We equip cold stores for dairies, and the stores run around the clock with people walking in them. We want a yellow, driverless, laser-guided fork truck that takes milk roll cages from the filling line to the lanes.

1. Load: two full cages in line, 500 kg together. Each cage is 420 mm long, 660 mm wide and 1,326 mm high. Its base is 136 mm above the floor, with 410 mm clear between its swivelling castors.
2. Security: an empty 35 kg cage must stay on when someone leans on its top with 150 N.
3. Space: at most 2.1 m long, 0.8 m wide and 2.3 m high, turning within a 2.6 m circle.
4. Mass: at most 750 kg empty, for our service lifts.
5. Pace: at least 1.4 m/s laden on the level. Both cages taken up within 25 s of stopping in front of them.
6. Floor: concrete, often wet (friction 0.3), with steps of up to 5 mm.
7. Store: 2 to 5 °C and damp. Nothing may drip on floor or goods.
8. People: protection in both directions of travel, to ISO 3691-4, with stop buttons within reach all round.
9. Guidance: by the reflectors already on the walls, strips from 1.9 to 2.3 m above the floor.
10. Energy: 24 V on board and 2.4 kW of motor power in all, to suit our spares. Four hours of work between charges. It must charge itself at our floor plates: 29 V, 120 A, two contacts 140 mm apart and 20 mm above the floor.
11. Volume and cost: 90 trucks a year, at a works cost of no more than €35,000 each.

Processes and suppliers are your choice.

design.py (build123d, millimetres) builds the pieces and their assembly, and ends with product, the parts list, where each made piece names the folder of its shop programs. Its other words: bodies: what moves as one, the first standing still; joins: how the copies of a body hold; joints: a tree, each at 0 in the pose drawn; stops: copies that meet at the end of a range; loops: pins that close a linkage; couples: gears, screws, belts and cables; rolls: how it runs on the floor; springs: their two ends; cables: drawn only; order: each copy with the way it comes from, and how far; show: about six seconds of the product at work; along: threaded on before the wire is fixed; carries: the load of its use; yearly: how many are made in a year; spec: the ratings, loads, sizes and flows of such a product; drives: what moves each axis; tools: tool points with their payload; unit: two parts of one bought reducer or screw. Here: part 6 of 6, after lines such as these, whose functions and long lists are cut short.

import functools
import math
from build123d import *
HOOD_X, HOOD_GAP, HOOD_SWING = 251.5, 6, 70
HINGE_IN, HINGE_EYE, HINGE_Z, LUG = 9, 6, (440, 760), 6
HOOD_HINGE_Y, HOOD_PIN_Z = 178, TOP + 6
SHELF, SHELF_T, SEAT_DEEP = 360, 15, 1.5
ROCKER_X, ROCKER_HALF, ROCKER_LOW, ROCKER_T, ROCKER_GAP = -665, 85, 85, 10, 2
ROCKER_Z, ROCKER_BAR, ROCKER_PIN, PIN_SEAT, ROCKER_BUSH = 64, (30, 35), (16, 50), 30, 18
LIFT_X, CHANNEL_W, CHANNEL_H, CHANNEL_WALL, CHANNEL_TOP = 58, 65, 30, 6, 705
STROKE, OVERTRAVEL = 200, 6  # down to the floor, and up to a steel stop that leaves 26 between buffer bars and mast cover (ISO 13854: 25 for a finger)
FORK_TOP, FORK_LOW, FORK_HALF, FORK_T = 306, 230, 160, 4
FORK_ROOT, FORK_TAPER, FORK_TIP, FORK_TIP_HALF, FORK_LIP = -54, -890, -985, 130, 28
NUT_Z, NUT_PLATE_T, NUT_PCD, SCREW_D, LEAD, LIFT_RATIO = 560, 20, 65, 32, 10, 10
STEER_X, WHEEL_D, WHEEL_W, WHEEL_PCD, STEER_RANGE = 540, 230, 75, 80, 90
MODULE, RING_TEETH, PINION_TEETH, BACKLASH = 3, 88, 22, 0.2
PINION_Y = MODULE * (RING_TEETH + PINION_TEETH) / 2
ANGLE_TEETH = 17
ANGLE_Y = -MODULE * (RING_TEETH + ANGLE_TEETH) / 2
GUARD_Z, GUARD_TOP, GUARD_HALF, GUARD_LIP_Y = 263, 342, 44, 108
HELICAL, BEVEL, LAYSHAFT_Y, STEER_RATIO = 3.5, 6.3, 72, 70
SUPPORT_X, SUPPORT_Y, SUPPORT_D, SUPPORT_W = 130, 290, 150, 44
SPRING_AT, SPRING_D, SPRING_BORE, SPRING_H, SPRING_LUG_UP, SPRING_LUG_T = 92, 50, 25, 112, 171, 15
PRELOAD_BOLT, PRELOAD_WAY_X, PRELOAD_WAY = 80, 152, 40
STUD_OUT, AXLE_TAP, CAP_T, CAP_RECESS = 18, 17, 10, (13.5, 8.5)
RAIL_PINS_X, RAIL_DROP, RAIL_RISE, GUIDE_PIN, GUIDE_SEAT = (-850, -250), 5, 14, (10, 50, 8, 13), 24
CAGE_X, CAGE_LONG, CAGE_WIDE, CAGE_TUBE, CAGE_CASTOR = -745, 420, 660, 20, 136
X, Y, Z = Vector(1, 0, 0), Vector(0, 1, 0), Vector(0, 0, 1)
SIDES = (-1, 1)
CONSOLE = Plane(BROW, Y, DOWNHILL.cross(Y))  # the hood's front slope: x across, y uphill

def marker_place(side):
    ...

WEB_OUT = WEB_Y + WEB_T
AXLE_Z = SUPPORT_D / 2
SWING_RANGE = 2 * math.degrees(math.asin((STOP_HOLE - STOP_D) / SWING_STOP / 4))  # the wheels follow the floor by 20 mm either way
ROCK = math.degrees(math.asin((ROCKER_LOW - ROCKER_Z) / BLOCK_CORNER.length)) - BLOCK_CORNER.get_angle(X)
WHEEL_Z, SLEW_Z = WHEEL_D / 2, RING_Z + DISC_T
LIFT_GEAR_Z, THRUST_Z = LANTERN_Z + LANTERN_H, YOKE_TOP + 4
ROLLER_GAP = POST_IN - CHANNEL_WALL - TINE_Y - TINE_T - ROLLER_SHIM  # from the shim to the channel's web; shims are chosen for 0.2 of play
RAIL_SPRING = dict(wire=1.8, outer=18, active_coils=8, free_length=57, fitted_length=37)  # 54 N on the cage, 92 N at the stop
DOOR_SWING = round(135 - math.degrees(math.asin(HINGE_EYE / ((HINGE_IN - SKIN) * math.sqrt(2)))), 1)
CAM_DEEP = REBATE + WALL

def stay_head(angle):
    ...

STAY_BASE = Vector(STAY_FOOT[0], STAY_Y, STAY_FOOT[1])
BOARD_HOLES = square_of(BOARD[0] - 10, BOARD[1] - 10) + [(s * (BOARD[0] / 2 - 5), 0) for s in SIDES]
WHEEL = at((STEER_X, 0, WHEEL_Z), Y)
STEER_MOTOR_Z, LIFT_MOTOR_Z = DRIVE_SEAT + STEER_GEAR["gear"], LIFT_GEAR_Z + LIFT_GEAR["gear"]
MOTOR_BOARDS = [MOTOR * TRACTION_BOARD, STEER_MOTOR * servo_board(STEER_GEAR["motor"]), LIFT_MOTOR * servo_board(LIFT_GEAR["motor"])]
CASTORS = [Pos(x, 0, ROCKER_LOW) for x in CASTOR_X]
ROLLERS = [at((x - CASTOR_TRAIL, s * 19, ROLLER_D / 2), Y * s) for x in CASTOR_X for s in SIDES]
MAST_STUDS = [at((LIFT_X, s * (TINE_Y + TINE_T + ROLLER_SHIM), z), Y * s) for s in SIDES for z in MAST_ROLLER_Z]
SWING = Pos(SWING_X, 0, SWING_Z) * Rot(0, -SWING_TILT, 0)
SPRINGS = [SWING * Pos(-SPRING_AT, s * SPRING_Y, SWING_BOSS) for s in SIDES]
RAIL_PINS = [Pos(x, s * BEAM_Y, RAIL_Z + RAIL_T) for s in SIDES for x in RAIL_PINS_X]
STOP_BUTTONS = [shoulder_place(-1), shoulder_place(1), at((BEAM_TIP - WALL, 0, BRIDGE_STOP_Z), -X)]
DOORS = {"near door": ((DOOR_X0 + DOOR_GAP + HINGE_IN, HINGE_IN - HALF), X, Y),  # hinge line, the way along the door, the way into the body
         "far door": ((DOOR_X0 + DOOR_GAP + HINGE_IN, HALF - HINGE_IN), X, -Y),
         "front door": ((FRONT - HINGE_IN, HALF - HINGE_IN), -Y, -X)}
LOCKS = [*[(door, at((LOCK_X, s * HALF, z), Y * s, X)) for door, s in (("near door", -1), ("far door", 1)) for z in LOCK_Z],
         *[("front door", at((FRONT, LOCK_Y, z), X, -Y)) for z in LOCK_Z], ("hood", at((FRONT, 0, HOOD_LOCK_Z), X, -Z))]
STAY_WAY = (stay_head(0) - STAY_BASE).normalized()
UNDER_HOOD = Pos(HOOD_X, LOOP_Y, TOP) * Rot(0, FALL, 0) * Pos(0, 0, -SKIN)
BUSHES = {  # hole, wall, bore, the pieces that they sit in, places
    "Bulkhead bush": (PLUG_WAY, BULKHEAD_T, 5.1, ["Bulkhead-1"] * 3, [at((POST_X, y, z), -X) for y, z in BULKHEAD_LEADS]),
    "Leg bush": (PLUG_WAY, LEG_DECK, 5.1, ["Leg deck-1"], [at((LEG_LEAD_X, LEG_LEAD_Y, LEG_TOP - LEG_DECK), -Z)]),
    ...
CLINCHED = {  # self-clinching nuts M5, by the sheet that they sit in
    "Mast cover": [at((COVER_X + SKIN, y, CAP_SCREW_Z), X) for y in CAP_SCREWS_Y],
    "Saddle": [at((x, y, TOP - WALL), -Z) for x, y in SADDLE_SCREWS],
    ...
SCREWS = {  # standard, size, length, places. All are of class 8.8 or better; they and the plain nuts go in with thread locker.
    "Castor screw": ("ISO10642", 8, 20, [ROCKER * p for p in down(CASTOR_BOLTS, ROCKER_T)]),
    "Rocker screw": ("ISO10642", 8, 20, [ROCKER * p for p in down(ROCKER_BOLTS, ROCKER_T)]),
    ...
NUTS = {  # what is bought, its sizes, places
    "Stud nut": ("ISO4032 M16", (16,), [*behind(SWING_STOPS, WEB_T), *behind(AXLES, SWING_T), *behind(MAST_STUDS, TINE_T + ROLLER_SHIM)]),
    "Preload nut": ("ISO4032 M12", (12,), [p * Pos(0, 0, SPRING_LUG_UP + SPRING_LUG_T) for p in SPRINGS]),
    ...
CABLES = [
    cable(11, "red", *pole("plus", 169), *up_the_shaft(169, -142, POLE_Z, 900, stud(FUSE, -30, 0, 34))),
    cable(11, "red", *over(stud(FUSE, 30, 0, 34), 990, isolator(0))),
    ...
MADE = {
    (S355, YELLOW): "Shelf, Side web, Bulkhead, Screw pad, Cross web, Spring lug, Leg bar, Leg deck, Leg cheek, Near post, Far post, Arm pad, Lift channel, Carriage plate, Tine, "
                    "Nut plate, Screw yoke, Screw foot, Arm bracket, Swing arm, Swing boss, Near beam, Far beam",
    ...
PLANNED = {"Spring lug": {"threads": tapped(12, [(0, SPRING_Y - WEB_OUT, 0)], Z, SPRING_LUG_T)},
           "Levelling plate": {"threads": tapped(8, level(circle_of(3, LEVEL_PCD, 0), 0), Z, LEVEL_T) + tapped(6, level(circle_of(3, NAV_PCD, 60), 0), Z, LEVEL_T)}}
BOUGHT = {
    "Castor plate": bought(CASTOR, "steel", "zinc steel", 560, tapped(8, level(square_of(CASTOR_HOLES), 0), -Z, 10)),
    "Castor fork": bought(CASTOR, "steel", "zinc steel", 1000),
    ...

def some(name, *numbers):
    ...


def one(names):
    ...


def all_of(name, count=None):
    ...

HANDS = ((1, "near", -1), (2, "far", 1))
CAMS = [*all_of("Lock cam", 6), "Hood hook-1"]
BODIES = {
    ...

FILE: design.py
    **{f"{hand} wheel": [f"Support hub-{n}", f"Support tyre-{n}", *some("Wheel bearing outer ring", 2 * n - 1, 2 * n)] for n, hand, _ in HANDS},
    **{f"{hand} rail": [f"Hold-down rail-{n}", f"Hold-down pad-{n}", f"Rail flap-{n}", f"Trip pin-{n}", *some("Guide pin", 2 * n - 1, 2 * n), *some("Rail nut", 2 * n - 1, 2 * n, n + 4)] for n, hand, _ in HANDS},
    **{door: [f"{door.capitalize()}-1", f"Eye tab-{k + 1}", *[copy for name in ("Door lug", "Lock barrel", "Lock nut") for copy in some(name, 2 * k + 1, 2 * k + 2)]] for k, door in enumerate(DOORS)},

    "hood": [*one("Hood, Stay head lug, Display, Screen"), *all_of("Hood leaf", 2), *all_of("Hood hinge screw"), *all_of("Hinge nut"), *all_of("Display nut"), *all_of("Push button", 4),
             *all_of("Key switch", 3), *all_of("Console nut"), "Lock barrel-7", "Lock nut-7", "Stay pin-2", "Cable eye-2", "Loop bush-2", *all_of("Legend holder", 6)],
    **{f"lock {n}": [f"Lock spindle-{n}", cam, f"Cam screw-{n}"] for n, cam in enumerate(CAMS, 1)},
    "stay tube": one("Stay tube"),
    "stay rod": one("Stay rod"),
}


def joined(how, first, *others):
    return [[first, other, how] for other in others]


def pairs(how, firsts, seconds):
    return [[a, b, how] for a, b in zip(firsts, seconds)]


def clinched(sheet):
    seats = [name for name, places in CLINCHED.items() for _ in places]
    return [f"Clinch nut-{n}" for n, name in enumerate(seats, 1) if name == sheet]


POSTS, WALLS, BEAMS = one("Near post, Far post"), one("Near wall, Far wall"), one("Near beam, Far beam")
twice = lambda copies: [copy for copy in copies for _ in range(2)]
JOINS = [  # All welds are MAG fillets and seams; those on the shell are ground flush.
    *[join for bar in all_of("Leg bar", 2) for join in joined("weld", bar, *one("Leg deck, Leg nose, Bulkhead, Cross web"))], *joined("weld", "Leg deck-1", *one("Leg nose, Bulkhead, Cross web")),
    *[join for web in all_of("Side web", 2) for join in joined("weld", web, *one("Bulkhead, Cross web, Shelf"))],
    *[join for cheek in all_of("Leg cheek", 2) for join in joined("weld", cheek, *one("Leg deck, Bulkhead"))],
    *[join for name in ("Spring lug", "Swing boss", "Corner plate", "Lift channel") for join in pairs("weld", all_of(name, 2), all_of("Side web", 2))],
    *joined("weld", "Apron-1", "Shelf-1", *all_of("Skirt post", 2)), *joined("weld", "Shelf-1", *POSTS, *WALLS, "Battery tray-1", "Bulkhead-1"),
    *pairs("weld", POSTS, all_of("Post rib", 2)), *pairs("weld", POSTS, all_of("Arm pad", 2)), *pairs("weld", POSTS, WALLS), *pairs("weld", POSTS, all_of("Lift channel", 2)),
    *joined("weld", "Bulkhead-1", *POSTS, *all_of("Screw pad", 2)), *joined("weld", "Head pan-1", *POSTS, "Head rim-1"), *joined("weld", "Far post-1", "Stay foot lug-1"),
    *[join for wall in WALLS for join in joined("weld", wall, *one("Front band, Front rail, Saddle"))],
    *joined("weld", "Saddle-1", "Cap ledge-1"), *joined("weld", "Front rail-1", "Hood keeper-1"), *pairs("weld", twice(WALLS), all_of("Door rebate", 4)),
    *pairs("weld", twice(["Door rebate-1", "Door rebate-3", "Far wall-1"]), all_of("Frame lug", 6)),
    *pairs("weld", WALLS, all_of("Lintel bar", 2)), *pairs("weld", one("Near door, Far door, Front door, Front rail, Saddle, Hood"), all_of("Eye tab", 4) + all_of("Cable eye", 2)),
    *pairs("weld", twice(one("Near door, Far door, Front door")), all_of("Door lug", 6)), *joined("weld", "Hood-1", "Stay head lug-1"),
    *joined("weld", "Carriage plate-1", *all_of("Tine", 2), "Fork heel-1"), *joined("weld", "Nut plate-1", *all_of("Tine", 2)),
    *pairs("weld", BEAMS, all_of("Arm bracket", 2)), *joined("weld", "Bridge-1", *BEAMS), *joined("weld", "Pedestal-1", "Head lid-1", "Pedestal flange-1"),
    *pairs("press", all_of("Swing bush", 2), all_of("Swing boss", 2)), *pairs("press", all_of("Pivot pin", 2), all_of("Swing arm", 2)), *joined("press", "Swing pivot-1", *all_of("Pivot pin", 2)),
    *pairs("press", all_of("Rocker bush", 2), all_of("Rocker block", 2)), *joined("press", "Rocker beam-1", *all_of("Rocker pin", 2)),
    *pairs("press", all_of("Wheel bearing outer ring", 4), twice(all_of("Support hub", 2))),
    *joined("press", "Traction rotor-1", "Gearbox input-1"), *joined("press", "Battery-1", *all_of("Battery plug", 2)),  # a plug is held by its contacts' springs
    *pairs("press", all_of("Pad dowel", 2), one("Screw foot, Screw yoke")), *pairs("press", all_of("Servo fuse", 2), all_of("Servo controller", 2)),
    *joined("press", "Ball screw-1", "Foot bearing inner ring-1"), *joined("clamp", "Coupling-1", "Ball screw-1", "Lift gear output-1"),
    *pairs("press", all_of("Guide bush", 4), twice(BEAMS)), *pairs("press", all_of("Hinge pin", 6), all_of("Frame lug", 6)),
    *[join for sheet in CLINCHED for join in joined("press", f"{sheet}-1", *clinched(sheet))], *joined("press", "Power plate-1", *all_of("Deck nut", 2)),
    *joined("press", "Control deck-1", *all_of("Stand-off", len(BOARD_HOLES))),
    *[join for name, (*_, seats, places) in BUSHES.items() for join in pairs("snap", all_of(name, len(places)), seats)],
    *joined("snap", "Slot edging-1", "Control deck-1"), *pairs("snap", all_of("Entry strip", 2), ["Board cover-1"] * 2),
    *pairs("glue", all_of("Cable clip", 14), ["Fork cover-1"] * 4 + ["Leg bar-1"] * 4 + ["Carriage plate-1"] * 2 + twice(all_of("Swing arm", 2))),
    *pairs("glue", all_of("Rail flap", 2), all_of("Hold-down rail", 2)), *pairs("glue", all_of("Battery pad", 4), twice(all_of("Battery strap", 2))),
    *pairs("glue", all_of("Hold-down pad", 2), all_of("Hold-down rail", 2)), *joined("glue", "Head pan-1", *all_of("Marker lamp", 2)),
    *pairs("glue", all_of("Door seal", 3), ["Door rebate-2", "Door rebate-4", "Near wall-1"]), *pairs("glue", [*all_of("Side seal", 2), "Front seal-1"], [*WALLS, "Front rail-1"]),
    *pairs("glue", [*all_of("Lintel seal", 2), *one("Rail seal, Gutter seal, Type plate")], [*all_of("Lintel bar", 2), *one("Front rail, Saddle, Far post")]),
    *joined("rests", "Roll cage-1", "Fork cover-1"), *joined("rests", "Nut plate-1", "Slide washer-1"),
    *joined("rests", "Slide washer-1", "Spherical seat-1"), *joined("rests", "Spherical washer-1", "Nut carrier-1"),
]


def joint(name, on, point, axis, kind="hinge", moves=None, **more):
    return {"name": name, "type": kind, "on": on, "moves": moves or name, "at": list(point), "axis": list(axis), **more}


unlocked = lambda cover: {f"lock {n}": 90 for n, (on, _) in enumerate(LOCKS, 1) if on == cover}
JOINTS = [
    joint("steer", "frame", (STEER_X, 0, SLEW_Z + 22), Z, moves="steering", range=[-STEER_RANGE, STEER_RANGE]),  # the limit screws meet the stop 2.5 degrees further on
    joint("traction", "steering", WHEEL.position, Y, moves="drive wheel"),
    joint("layshaft", "steering", (STEER_X, LAYSHAFT_Y, 215), Z),
    joint("traction rotor", "frame", (STEER_X, 0, SHELF + 10), Z),
    joint("pinion", "frame", (STEER_X, PINION_Y, SHELF), Z),
    joint("steering rotor", "frame", (STEER_X, PINION_Y, STEER_MOTOR_Z + 5), Z),
    joint("angle pinion", "frame", (STEER_X, ANGLE_Y, SHELF - 35), Z),
    joint("lift", "frame", (LIFT_X, 0, NUT_Z), Z, "slide", "carriage", range=[-STROKE, OVERTRAVEL]),  # with a cage on the fork, the rail switches end it
    joint("ball screw", "frame", (LIFT_X, 0, THRUST_Z + 15), Z),
    joint("lift rotor", "frame", (LIFT_X, 0, LIFT_MOTOR_Z + 5), Z),
    *[joint(f"mast roller {n}", "carriage", (p * Pos(0, 0, ROLLER_GAP - 12)).position, Y) for n, p in enumerate(MAST_STUDS, 1)],
    joint("rocker", "frame", (ROCKER_X, 0, ROCKER_Z), Y, range=[-ROCK, ROCK]),
    *[joint(f"castor {n}", "rocker", p.position, Z) for n, p in enumerate(CASTORS, 1)],
    *[joint(f"load roller {n}", f"castor {(n + 1) // 2}", p.position, Y) for n, p in enumerate(ROLLERS, 1)],
    joint("swing axle", "frame", SWING.position, Y, range=[-SWING_RANGE, SWING_RANGE]),
    *[joint(f"{hand} wheel", "swing axle", (SUPPORT_X, s * SUPPORT_Y, AXLE_Z), Y) for _, hand, s in HANDS],
    *[joint(f"{hand} rail", "frame", RAIL_PINS[2 * n - 1].position, Z, "slide", range=[-RAIL_DROP, RAIL_RISE], after={"lift": -STROKE}, holds_by="load") for n, hand, _ in HANDS],
    *[joint(door, "frame", (*line, HINGE_Z[0]), inward.cross(along), range=[0, DOOR_SWING], after=unlocked(door)) for door, (line, along, inward) in DOORS.items()],
    joint("hood", "frame", (HOOD_X, 0, HOOD_PIN_Z), -Y, range=[0, HOOD_SWING], after=unlocked("hood"), holds_by=["Stay tube-1", "Stay rod-1"]),
    *[joint(f"lock {n}", on, p.position, -Plane(p).z_dir, range=[0, 90], holds_by=[f"Lock barrel-{n}", f"Lock spindle-{n}"]) for n, (on, p) in enumerate(LOCKS, 1)],
    joint("stay tube", "frame", STAY_BASE, Y),
    joint("stay rod", "stay tube", STAY_BASE, STAY_WAY, "slide"),
]
STOPS = [
    {"joint": "lift", "at": -STROKE, "between": ["Nut carrier-1", "Buffer-1"]},
    {"joint": "lift", "at": OVERTRAVEL, "between": ["Tine-1", "Screw yoke-1"]},
    *[{"joint": "swing axle", "at": s * SWING_RANGE, "between": ["Swing arm-1", "Swing stop-1"]} for s in SIDES],
    *[{"joint": "rocker", "at": s * ROCK, "between": ["Rocker plate-1", "Rocker block-1"]} for s in SIDES],
    *[{"joint": f"{hand} rail", "at": -RAIL_DROP, "between": [f"Guide pin-{2 * n}", f"Guide bush-{2 * n}"]} for n, hand, _ in HANDS],
    *[{"joint": f"{hand} rail", "at": RAIL_RISE, "between": [f"Hold-down rail-{n}", f"Guide bush-{2 * n}"]} for n, hand, _ in HANDS],
    *[{"joint": door, "at": 0, "between": [f"{door.capitalize()}-1", f"Door seal-{n}"]} for n, door in enumerate(DOORS, 1)],
    *[{"joint": door, "at": DOOR_SWING, "between": [f"{door.capitalize()}-1", f"Frame lug-{2 * n}"]} for n, door in enumerate(DOORS, 1)],
    {"joint": "lock 7", "at": 0, "between": ["Hood hook-1", "Hood keeper-1"]},
    {"joint": "hood", "at": 0, "between": ["Hood-1", "Front seal-1"]},
    {"joint": "hood", "at": HOOD_SWING, "between": ["Stay rod-1", "Stay tube-1"]},
]

# ---------------------------------------------------------------- order of assembly


def put(copies, *moves):
    """The moves lead from the piece's place outward."""
    copies = copies.split(", ") if isinstance(copies, str) else copies
    copies = [copy if copy[0] == "@" or copy[-1].isdigit() else f"{copy}-1" for copy in copies]
    moves = [Vector(move) for move in moves]
    if len(moves) == 1:
        return {"put": copies, "from": list(moves[0].normalized()), "travel": moves[0].length}
    return {"put": copies, "path": [list(move) for move in moves]} if moves else {"put": copies}


def fasten(name, *numbers, then=(), travel=None):
    """Screws or nuts, each along its own axis."""
    places, steps = {**SCREWS, **NUTS}[name][-1], {}
    for n in numbers or range(1, len(places) + 1):
        steps.setdefault(tuple(round(v, 5) for v in Plane(places[n - 1]).z_dir), []).append(f"{name}-{n}")
    return [put(copies, Vector(way) * (travel or (SCREWS[name][2] + 4 if name in SCREWS else 45)), *then) for way, copies in steps.items()]


def group(name, *steps):
    return {"group": name, "steps": [step for some_steps in steps for step in (some_steps if isinstance(some_steps, list) else [some_steps])]}


def support_wheel(n, hand, s):
    out, up, inner, outer = Y * s, Plane(SWING).z_dir, 2 * n - 1, 2 * n
    rings = lambda k: some("Wheel bearing inner ring", k) + some("Wheel bearing outer ring", k)
    return [
        group(f"{hand} wheel", put([f"{name}-{n}" for name in ("Support hub", "Support tyre", "Wheel brake", "Wheel encoder")]), put(rings(inner), out * -45), put(f"Bearing spacer-{n}", out * 50), put(rings(outer), out * 30)),
        group(f"{hand} swing arm", put(f"Swing arm-{n}"), put(f"Support axle-{n}", out * 60), fasten("Stud nut", n + 2), fasten("Spring screw", n),
              [put(copy, up * 20) for copy in (f"Spring cap-{n}", f"Wheel spring-{n}", f"Spring cap-{n + 2}")],
              put(f"@{hand} wheel", out * 60), put(f"End washer-{n}", out * 10), fasten("Axle screw", n),
              fasten("Wheel brake screw", 3 * n - 2, 3 * n - 1, 3 * n), put(some("Cable clip", 2 * n + 9, 2 * n + 10), out * 2, Plane(SWING).x_dir * 150)),
        put(f"@{hand} swing arm", out * 48, Z * -20, out * 120), put(f"Pivot pin-{n}", up * -120),
        group(f"{hand} preload bolt", put(f"Preload bolt-{n}"), put(f"Preload nut-{n}", up * -PRELOAD_BOLT)), put(f"@{hand} preload bolt", up * PRELOAD_BOLT, Z * 80, X * 100, out * 200),  # started by a socket through the shelf, then turned by a spanner from the side
        put(f"Shelf plug-{n}", Z * 60, X * 100, out * 200),
    ]


def cam_lock(n):
    out = Plane(LOCKS[n - 1][1]).z_dir
    return [put([f"Lock barrel-{n}", f"Lock spindle-{n}"], out * 40), *fasten("Lock nut", n), put(CAMS[n - 1], out * -20), *fasten("Cam screw", n)]


def door(k, name):
    _, along, inward = DOORS[name]
    a, b = 2 * k + 1, 2 * k + 2
    reach, run, lane = (34, 74, 18) if name == "front door" else (13, 200, 35)  # from the lock to the edge that its cam goes behind; the pins' way up
    edge = LOCKS[a - 1][1].position + along * reach + inward * CAM_DEEP
    return [group(name, put(name.capitalize()), put(some("Door lug", a, b), (inward + along) * 40), put(f"Eye tab-{k + 1}", inward * 40), cam_lock(a), cam_lock(b)),
            {**put(f"@{name}", along * -40, inward * -100), "turn": {"at": list(edge), "axis": list(along.cross(inward)), "angle": 3}},
            put(some("Hinge pin", a, b), Z * 16, along * run, inward * lane, Z * 800)]


def wall(n, name, s):
    lugs = (1, 2) if s < 0 else (3, 4)
    steps = [put(name), put(some("Door rebate", 2 * n - 1, 2 * n), Y * -s * 60), put(f"Lintel bar-{n}", Y * -s * 60), put(some("Frame lug", *lugs), Y * s * 60)]
    return group(name.lower(), steps, [put(some("Frame lug", 5, 6), X * 60)] * (s > 0))


def rail(n):
    pins = (2 * n - 1, 2 * n)
    return [put(some("Guide bush", *pins), Z * -40), *fasten("Guide bush screw", *range(4 * n - 3, 4 * n + 1)),
            put([*some("Guide pin", *pins), f"Trip pin-{n}"], Z * 110), put(some("Rail spring", *pins), Z * -60),
            put(f"Hold-down rail-{n}", Z * -40), *fasten("Rail nut", *pins, n + 4), put([f"Hold-down pad-{n}", f"Rail flap-{n}"], Z * -30), put(some("Beam plug", 3 * n - 2, 3 * n - 1, 3 * n), Z * 20)]


def motor_leads(k):
    """A motor gets its three leads and their cover on the bench."""
    out, lugs = Plane(MOTOR_BOARDS[k]).z_dir, some("Servo lug", *range(3 * k + 4, 3 * k + 7)) if k else some("Cable lug", 6, 7, 8)
    return [put(lugs, out * 40), *fasten("Terminal screw", 3 * k + 1, 3 * k + 2, 3 * k + 3), put(f"Terminal cover-{k + 1}", out * 30), *fasten("Terminal cover screw", 2 * k + 1, 2 * k + 2)]


def battery_strap(n, hand, s):
    return [group(f"{hand} strap", put(f"Battery strap-{n}"), put(some("Battery pad", 2 * n - 1, 2 * n), Z * -340)), put(f"@{hand} strap", Z * 40, Y * s * 250),
            *fasten("Strap screw", n, n + 2, travel=32, then=[Y * s * 250]), put(f"Battery plug-{n}", X * -30, Y * s * 200)]


ORDER = group(
    "truck",
    # Chassis and posts are welded in a jig. Then the shelf's seats, the screw pads and the tops of cheeks and channels are machined; the thin shell is stitched on, and all is coated.
    put(all_of("Leg bar", 2)), put("Leg deck", Z * 50), put("Leg nose", X * -150), put("Bulkhead", Z * 100), put(all_of("Screw pad", 2), X * -200), put("Cross web", X * 50), put(all_of("Leg cheek", 2), X * -200),
    [step for n, hand, s in HANDS for step in (
        group(f"{hand} web", put(f"Side web-{n}"), put(f"Spring lug-{n}", Y * s * 50), put(f"Corner plate-{n}", Y * s * 50)), put(f"@{hand} web", Y * s * 100), put(f"Swing boss-{n}", Y * s * 50))],
    put(all_of("Lift channel", 2), X * -200), put("Shelf", X * 800),
    group("apron", put("Apron"), put("Skirt post-1", Y * -50), put("Skirt post-2", Y * 50)), put("@apron", X * 200), put("Battery tray", Z * 100),
    [step for n, hand, s in HANDS for step in (
        group(f"{hand} post", put(POSTS[n - 1]), put(f"Arm pad-{n}", X * -50), put(f"Post rib-{n}", X * -50), [put("Stay foot lug", X * 50)] * (s > 0)), put(f"@{hand} post", Y * s * 200))],
    group("head pan", put("Head pan"), put(clinched("Head pan"), Z * 20)), put("@head pan", Z * 100), put("Head rim", Z * 100),
    wall(1, "Near wall", -1), put("@near wall", Y * -200), wall(2, "Far wall", 1), put("@far wall", Y * 200), put("Front band", X * 100),
    group("front rail", put("Front rail"), put("Hood keeper", Z * 50), put("Eye tab-4", X * -40)), put("@front rail", X * 100),
    group("saddle", put("Saddle"), put(clinched("Saddle"), Z * -20), put("Cap ledge", Z * -50), put("Cable eye", Z * -50)), put("@saddle", Z * 300),
    put(all_of("Bulkhead bush", 3), X * -200), put("Leg bush", Z * -80), put(all_of("Shaft bush", 2), Z * 40, X * 160, Z * 900), put(all_of("Post bush", 6), X * 200, Z * 400), put("Loop bush", X * 60),
    put("Shelf bush", Z * 900), [put(f"Shelf bush-{n + 1}", Z * 40, Y * s * 100) for n, _, s in HANDS], put(some("Cable clip", 5, 6, 7, 8), Y * 20, Z * -80), put(all_of("Arm bush", 2), X * -50),
    # Running gear
    put(all_of("Drag strap", 2), Z * -80), fasten("Drag strap screw", then=[Z * -80]),
    group("rocker", put("Rocker beam"), [put(f"Rocker pin-{n}", Y * s * 50) for n, _, s in HANDS], put("Rocker plate", Z * 30), fasten("Rocker screw"),
          [put([f"Castor plate-{n}", f"Castor fork-{n}", *some("Load roller", 2 * n - 1, 2 * n)], Z * -120) for n in (1, 2)], fasten("Castor screw"),
          [step for n, hand, s in HANDS for step in (group(f"{hand} block", put(f"Rocker block-{n}"), put(f"Rocker bush-{n}", Y * -s * 30)), put(f"@{hand} block", Y * s * 50))]),
    put("@rocker", Z * -120), fasten("Block screw"), fasten("Nose screw"), put("Tip edge", X * -50), fasten("Tip edge screw", then=[Z * -60]),
    put(["Collector", *all_of("Charging shoe", 2)], Z * -120), fasten("Collector screw", travel=70),
    [put([f"Swing bush-{n}", f"Swing stop-{n}"], Y * s * 60) for n, _, s in HANDS], fasten("Stud nut", 1, 2, travel=22), put("Swing pivot", Y * -600),
    [step for hand in HANDS for step in support_wheel(*hand)],
    [put([f"Scanner housing-{n}", f"Scanner optics-{n}", f"Scanner window-{n}"], X * way * 200) for n, way in ((1, 1), (2, -1))], fasten("Scanner screw", 1, 2), fasten("Scanner screw", 3, 4, travel=400, then=[Z * -400]),
    # Lift
    group("screw foot", put("Screw foot"), put("Foot bearing spring", Z * 30), put(some("Buffer", 1, 2), Z * 30)), put("@screw foot", X * -200),
    put("Pad dowel", X * 40, Z * -150, X * 300, Z * -300), fasten("Foot bolt", travel=400, then=[Z * -400]),
    put([*all_of("End switch", 2), "Height switch"], X * -200), fasten("Switch nut", 1, 3, 5), fasten("Switch nut", 2, 4, 6, then=[Z * 60, X * 160, Z * 900]),
    group("ball screw", put("Ball screw, Ball nut, Safety nut"), put("Nut carrier", Z * 300), fasten("Ball nut screw"), put("Spherical washer, Spherical seat", Z * 300), put("Slide washer", Z * 300),
          put("Nut switch", Z * 60), fasten("Switch nut", 7, 8), put("Foot bearing inner ring, Foot bearing outer ring", Z * -30)),
    put("@ball screw", Z * 30, X * -300),
    group("carriage", put(all_of("Tine", 2)), put("Nut plate", Z * 100), put("Carriage plate", X * -1100), put("Fork heel", Z * 500),
          [put(copies, Plane(p).z_dir * 60) for n, p in enumerate(MAST_STUDS, 1) for copies in (f"Roller shim-{n}", [f"Mast roller stud-{n}", f"Mast roller-{n}"])], fasten("Stud nut", 5, 6, 7, 8)),
    put("@carriage", Z * 440, X * -300), put(all_of("Keeper", 2), Z * 200, X * -200), put(some("Cable clip", 9, 10), X * 5, Z * -220, X * -300, Z * 400),
    put("Screw yoke", Z * 130, X * -200), put("Pad dowel-2", X * 200, Z * 600), fasten("Yoke bolt"),
    put("Thrust housing", Z * 110, X * -200), [put([f"Thrust bearing inner ring-{n}", f"Thrust bearing outer ring-{n}"], Z * 110, X * -200) for n in (1, 2)],
    put("Bearing nut", Z * 80, X * -200), put("Lantern", Z * 80, X * -200), fasten("Lantern screw", travel=170), put("Coupling", Z * 110, X * -200),
    group("lift motor", put("Lift gear housing, Lift gear output, Lift stator, Lift rotor, Lift brake, Lift encoder"), motor_leads(2)), put("@lift motor", Z * 55, X * -200),
    fasten("Lift gear screw", travel=300, then=[X * -300]),
    put("Carriage screen", Z * 30, X * -200), fasten("Screen screw", travel=280, then=[X * -200]),
    group("fork cover", put("Fork cover"), put(all_of("Cage sensor", 2), Z * -100), fasten("Sensor screw"), put(all_of("Cable clip", 4), Z * -100)), put("@fork cover", Z * 100), fasten("Fork screw"),
    put(all_of("Bar spacer", 4), X * -50), put(all_of("Buffer bar", 2), X * -50), fasten("Bar screw"),
    # Drive
    group("steering motor", put("Steering gear housing, Steering gear output, Steering stator, Steering rotor, Steering encoder"), motor_leads(1)), put("@steering motor", Z * 800), fasten("Steering gear screw"),
    put("Steering pinion", Z * -30, Y * -100, Z * -300), put("End washer-3", Z * -300), fasten("Pinion screw", travel=300),
    group("drive unit", put([*one("Gearbox housing, Gearbox layshaft, Gearbox output"), *all_of("Gearbox bearing", 2)]),
          group("ring disc", put("Ring disc"), fasten("Steering limit screw")), put("@ring disc", Z * 80),
          put("Slewing inner ring, Slewing outer ring", Z * 80), fasten("Ring bolt", travel=85), put("Centring plate", Z * 30), put("Wheel centre, Drive tyre", Y * -120), fasten("Wheel bolt", travel=70)),
    put("@drive unit", Z * -400), fasten("Slewing bolt"), put("Steering stop", Z * -15, Y * -120, Z * -300), fasten("Steering stop screw", then=[X * -60, Z * -60, Y * -400]),
    put("Pinion guard", Y * (WEB_OUT + 3 - GUARD_LIP_Y), Z * -400), fasten("Guard screw", travel=60, then=[Z * -400]),
    put("Angle encoder, Angle pinion", Z * 900), fasten("Encoder screw"),
    group("traction motor", put("Traction stator, Traction rotor, Traction brake, Traction encoder"), put("Gearbox input", Z * -60), motor_leads(0)), put("@traction motor", Z * 900), fasten("Motor bolt"),
    # Electrics
    put(all_of("Slide strip", 2), Z * 20, Y * -700), fasten("Slide screw", travel=40, then=[Y * -700]),
    group("power plate", put("Power plate"), put(clinched("Power plate"), X * -20), put(all_of("Deck nut", 2), Z * -20)), put("@power plate", Z * 20, X * 200), fasten("Power plate screw"),
    put(["Traction controller", *all_of("Servo controller", 2)], X * 200), fasten("Controller screw"), put(all_of("Bus bar", 2), X * 100), fasten("Bus bar screw"),
    put([*all_of("Cable lug", 5), *all_of("Servo lug", 6), *all_of("Servo fuse", 2)], X * 100), fasten("Lug screw"), fasten("Phase screw"),
    put(all_of("Cover pillar", 2), X * 150), put("Bus cover", X * 100), fasten("Bus cover screw"),
    group("control deck", put("Control deck"), put(clinched("Control deck"), Z * -40), put(all_of("Stand-off", len(BOARD_HOLES)), Z * -30), put("Slot edging", Z * 20),
          put("Distribution board", Z * 50), fasten("Board screw")),
    put("@control deck", Z * 5, X * 200, Z * 32, X * 500), fasten("Deck screw", 1, 2), fasten("Deck screw", 3, 4, travel=60, then=[Z * -40, Y * -700]),
    group("board cover", put("Board cover"), put(all_of("Entry strip", 2), Z * 20)), put("@board cover", Z * 400),
    put([*one("Main fuse, Charge fuse, Control fuse, Logic fuse, Converter, Horn, Vehicle computer, Safety controller"), *all_of("Contactor", 2)], Z * 90, X * 60, Z * 400),
    fasten("Unit screw", travel=100, then=[X * 60, Z * 400]),
    put("Battery", Y * -700), put("Battery stop", Z * 20, Y * -100), fasten("Battery stop screw", travel=32, then=[Y * -100]),  # it slides in from a trolley at the near door
    [step for hand in HANDS for step in battery_strap(*hand)],
    put("Isolator", X * 200), put("Isolator knob", Z * 50), [put(f"Stop button-{n}", Plane(STOP_BUTTONS[n - 1]).z_dir * 60) for n in (1, 2)], fasten("Panel nut", 1, 2),
    # Head
    group("head lid", put("Head lid"), put("Pedestal", Z * 50), put("Pedestal flange", Z * 50), put(all_of("Rod antenna", 2), Z * 50), fasten("Panel nut", 5, 6), put("Gland", Z * 50), fasten("Gland nut")),
    put("@head lid", Z * 60), fasten("Lid screw"), put("Patch plate", Z * 200), put("Patch antenna", Z * 200), fasten("Patch screw"),
    group("navigation scanner", put("Levelling plate"), put(all_of("Levelling stud", 3), Z * -30), put(some("Levelling nut", 1, 2, 3), Z * -45), put("Navigation scanner", Z * 50), fasten("Navigation screw"),
          put("Navigation plug", Y * 30)),
    put("@navigation scanner", Z * 60), fasten("Levelling nut", 4, travel=14, then=[X * 300]), fasten("Levelling nut", 5, 6, travel=14, then=[X * -150]),
    group("hatch", put("Head hatch"), put("Lamp", Z * -60), fasten("Panel nut", 7)), put("@hatch", Z * -100), put("Far hatch", Z * -100), fasten("Hatch screw"), put("Type plate", Y * -30),
    [put(f"Marker lamp-{n}", Plane(marker_place(s)).z_dir * 30) for n, _, s in HANDS],
    # Covers
    [step for n, hand, s in HANDS for step in (
        group(f"{hand} skirt", put(f"{hand.capitalize()} skirt"), put(f"Side edge-{n}", Y * s * 40), fasten("Edge screw", 3 * n - 2, 3 * n - 1, 3 * n)), put(f"@{hand} skirt", Y * s * 100))],
    put("Front skirt", X * 150), fasten("Skirt screw"), put(all_of("Guard strip", 2), X * -50), fasten("Strip screw"),
    put("Door seal-1", Y * -40), put("Door seal-2", Y * 40), put("Door seal-3", X * 40), put(["Front seal", *all_of("Side seal", 2)], Z * 40),
    put([*all_of("Lintel seal", 2), "Rail seal"], Z * -20), put("Gutter seal", Z * -15),
    [step for k, name in enumerate(DOORS) for step in door(k, name)],
    group("hood", put("Hood"), put(["Stay head lug", "Cable eye-2"], Z * -300), put("Loop bush-2", UNDER_HOOD.x_axis.direction * 30),
          put([*all_of("Saddle leaf", 2), *all_of("Hood leaf", 2)], Z * 30), fasten("Hood hinge screw"), fasten("Hinge nut"),
          put(all_of("Legend holder", 6), CONSOLE.z_dir * 30),
          put(["Display", "Screen", *all_of("Push button", 4), *all_of("Key switch", 3)], CONSOLE.z_dir * 60), fasten("Display nut"), fasten("Console nut"), cam_lock(7),
          group("stay", put("Stay tube, Stay rod"), put("Stay pin-2", Y * 34)), put("@stay", Y * 12, Z * -300)),
    put("@hood", X * 10, Z * 350), fasten("Saddle hinge screw"), put("Stay pin-1", Y * -35, X * -500),
    group("mast cover", put("Mast cover"), put(clinched("Mast cover"), X * 20)), put("@mast cover", X * -100), fasten("Cover screw"), put("Mast cap", Z * 60), fasten("Cap screw"),
    put(["Roll cage", *all_of("Milk", 4)], Z * 20, X * -600),
    group("arm", put(BEAMS), put(all_of("Arm bracket", 2), X * 50), put("Bridge", Z * 100), put("Beam bush", Y * 30), put("Bridge bush", Z * 10, Y * -100, Z * -100),
          put(["Stop button-3", "Push button-5"], X * -60), fasten("Panel nut", 3, 4, then=[Z * -100]), put(all_of("Rail switch", 2), Z * -45), fasten("Rail switch screw"),
          put(some("Arm washer", 1, 5), X * -20), fasten("Arm bolt", 1, 5), rail(1), rail(2),  # these two bolts lie behind the rails' tabs, and take a spanner
          group("camera", put("Camera bracket"), put("Cage camera", Z * -50), fasten("Camera screw")), put("@camera", Y * 50), fasten("Camera bracket screw", then=[Z * -60])),
    put("@arm", X * -15, Z * 500),
    [step for s, numbers in zip(SIDES, ((2, 3, 4), (6, 7, 8))) for step in (put(some("Arm washer", *numbers), X * -20, Y * s * 150), *fasten("Arm bolt", *numbers, then=[Y * s * 150]))],
)["steps"]

product = {
    "name": "Roll cage AGV",
    "yearly": 90,
    "pieces": {**{name: {"folder": name.lower().replace(" ", "_").replace("-", "_"), "material": material, "finish": finish, **PLANNED.get(name, {})}
                  for (material, finish), names in MADE.items() for name in names.split(", ")}, **BOUGHT},
    "bodies": BODIES,
    "joins": JOINS,
    "joints": JOINTS,
    "stops": STOPS,
    "loops": [{"between": ["stay rod", "hood"], "at": list(stay_head(0)), "axis": [0, 1, 0]}],
    "couples": [
        {"follows": "layshaft", "drive": "traction", "ratio": BEVEL, "between": ["Gearbox layshaft-1", "Gearbox output-1"], "unit": True},
        {"follows": "traction rotor", "drive": "layshaft", "ratio": -HELICAL, "between": ["Gearbox input-1", "Gearbox layshaft-1"], "unit": True},
        {"follows": "pinion", "drive": "steer", "ratio": -RING_TEETH / PINION_TEETH, "between": ["Steering pinion-1", "Ring disc-1"]},
        {"follows": "angle pinion", "drive": "steer", "ratio": -RING_TEETH / ANGLE_TEETH, "between": ["Angle pinion-1", "Ring disc-1"]},
        {"follows": "steering rotor", "drive": "pinion", "ratio": STEER_RATIO, "between": ["Steering rotor-1", "Steering gear output-1"], "unit": True},
        {"follows": "ball screw", "drive": "lift", "ratio": -360 / LEAD, "between": ["Ball screw-1", "Ball nut-1"], "unit": True},
        {"follows": "lift rotor", "drive": "ball screw", "ratio": LIFT_RATIO, "between": ["Lift rotor-1", "Lift gear output-1"], "unit": True},
    ],
    "springs": [
        *[{"copy": f"Rail spring-{n}", "from": [("near rail", "far rail")[n > 2], list(p.position)], "to": ["frame", list(p.position + Z * RAIL_SPRING["fitted_length"])]} for n, p in enumerate(RAIL_PINS, 1)],
        *[{"copy": f"Wheel spring-{n}", "from": ["swing axle", list((p * Pos(0, 0, CAP_T)).position)], "to": ["frame", list((p * Pos(0, 0, CAP_T + SPRING_H)).position)]} for n, p in enumerate(SPRINGS, 1)],
    ],
    "rolls": {"along": [1, 0, 0], "driven_by": "traction",
              "wheels": [["traction", "Drive tyre-1"], *[[f"{hand} wheel", f"Support tyre-{n}"] for n, hand, _ in HANDS], *[[f"load roller {n}", f"Load roller-{n}"] for n in range(1, 5)]]},
    "drives": [
        {"joint": "traction", "by": ["Traction stator-1", "Traction rotor-1"], "rated": 95, "peak": 240, "speed": 816, "brake": True, "with": "steer"},  # 4.8 Nm x 22 x 0.9; 1.64 m/s
        {"joint": "steer", "by": ["Steering stator-1", "Steering rotor-1"], "rated": 210, "peak": 420, "speed": 60},  # 0.95 Nm x 70 x 4 x 0.8
        {"joint": "lift", "by": ["Lift stator-1", "Lift rotor-1"], "rated": 10000, "peak": 20000, "speed": 50, "brake": True},  # 1.9 Nm x 10 on a lead of 10, at 0.85; the controller lets through 7.5 kN
    ],
    "tools": [{"on": "Fork cover-1", "at": [(FORK_ROOT + FORK_TIP) / 2, 0, FORK_TOP], "payload_kg": 500}],
    "carries": [{"on": ["Fork cover-1"], "newtons": 4900}],
    "cables": CABLES,
    "order": ORDER,
    "show": [
        {"move": {"lift": -RAIL_DROP, "near rail": -RAIL_DROP, "far rail": -RAIL_DROP}, "seconds": 0.1},
        {"move": {"lift": CAGE_CASTOR - FORK_TOP}, "seconds": 1.2},
        {"move": {"lift": -RAIL_DROP}, "seconds": 1.2},
        {"move": {"lift": 0, "near rail": 0, "far rail": 0}, "seconds": 0.1},
        {"move": {"traction": 300}, "seconds": 1.5},
        {"move": {"steer": 60}, "seconds": 0.7},
        {"move": {"steer": -60}, "seconds": 1},
        {"move": {"steer": 0}, "seconds": 0.6},
        {"move": {"traction": 0}, "seconds": 1.3},
    ],
    "spec": {"grams": 600000, "size": [1825, 694, 2088], "volts": 24, "watts": 2400},
}
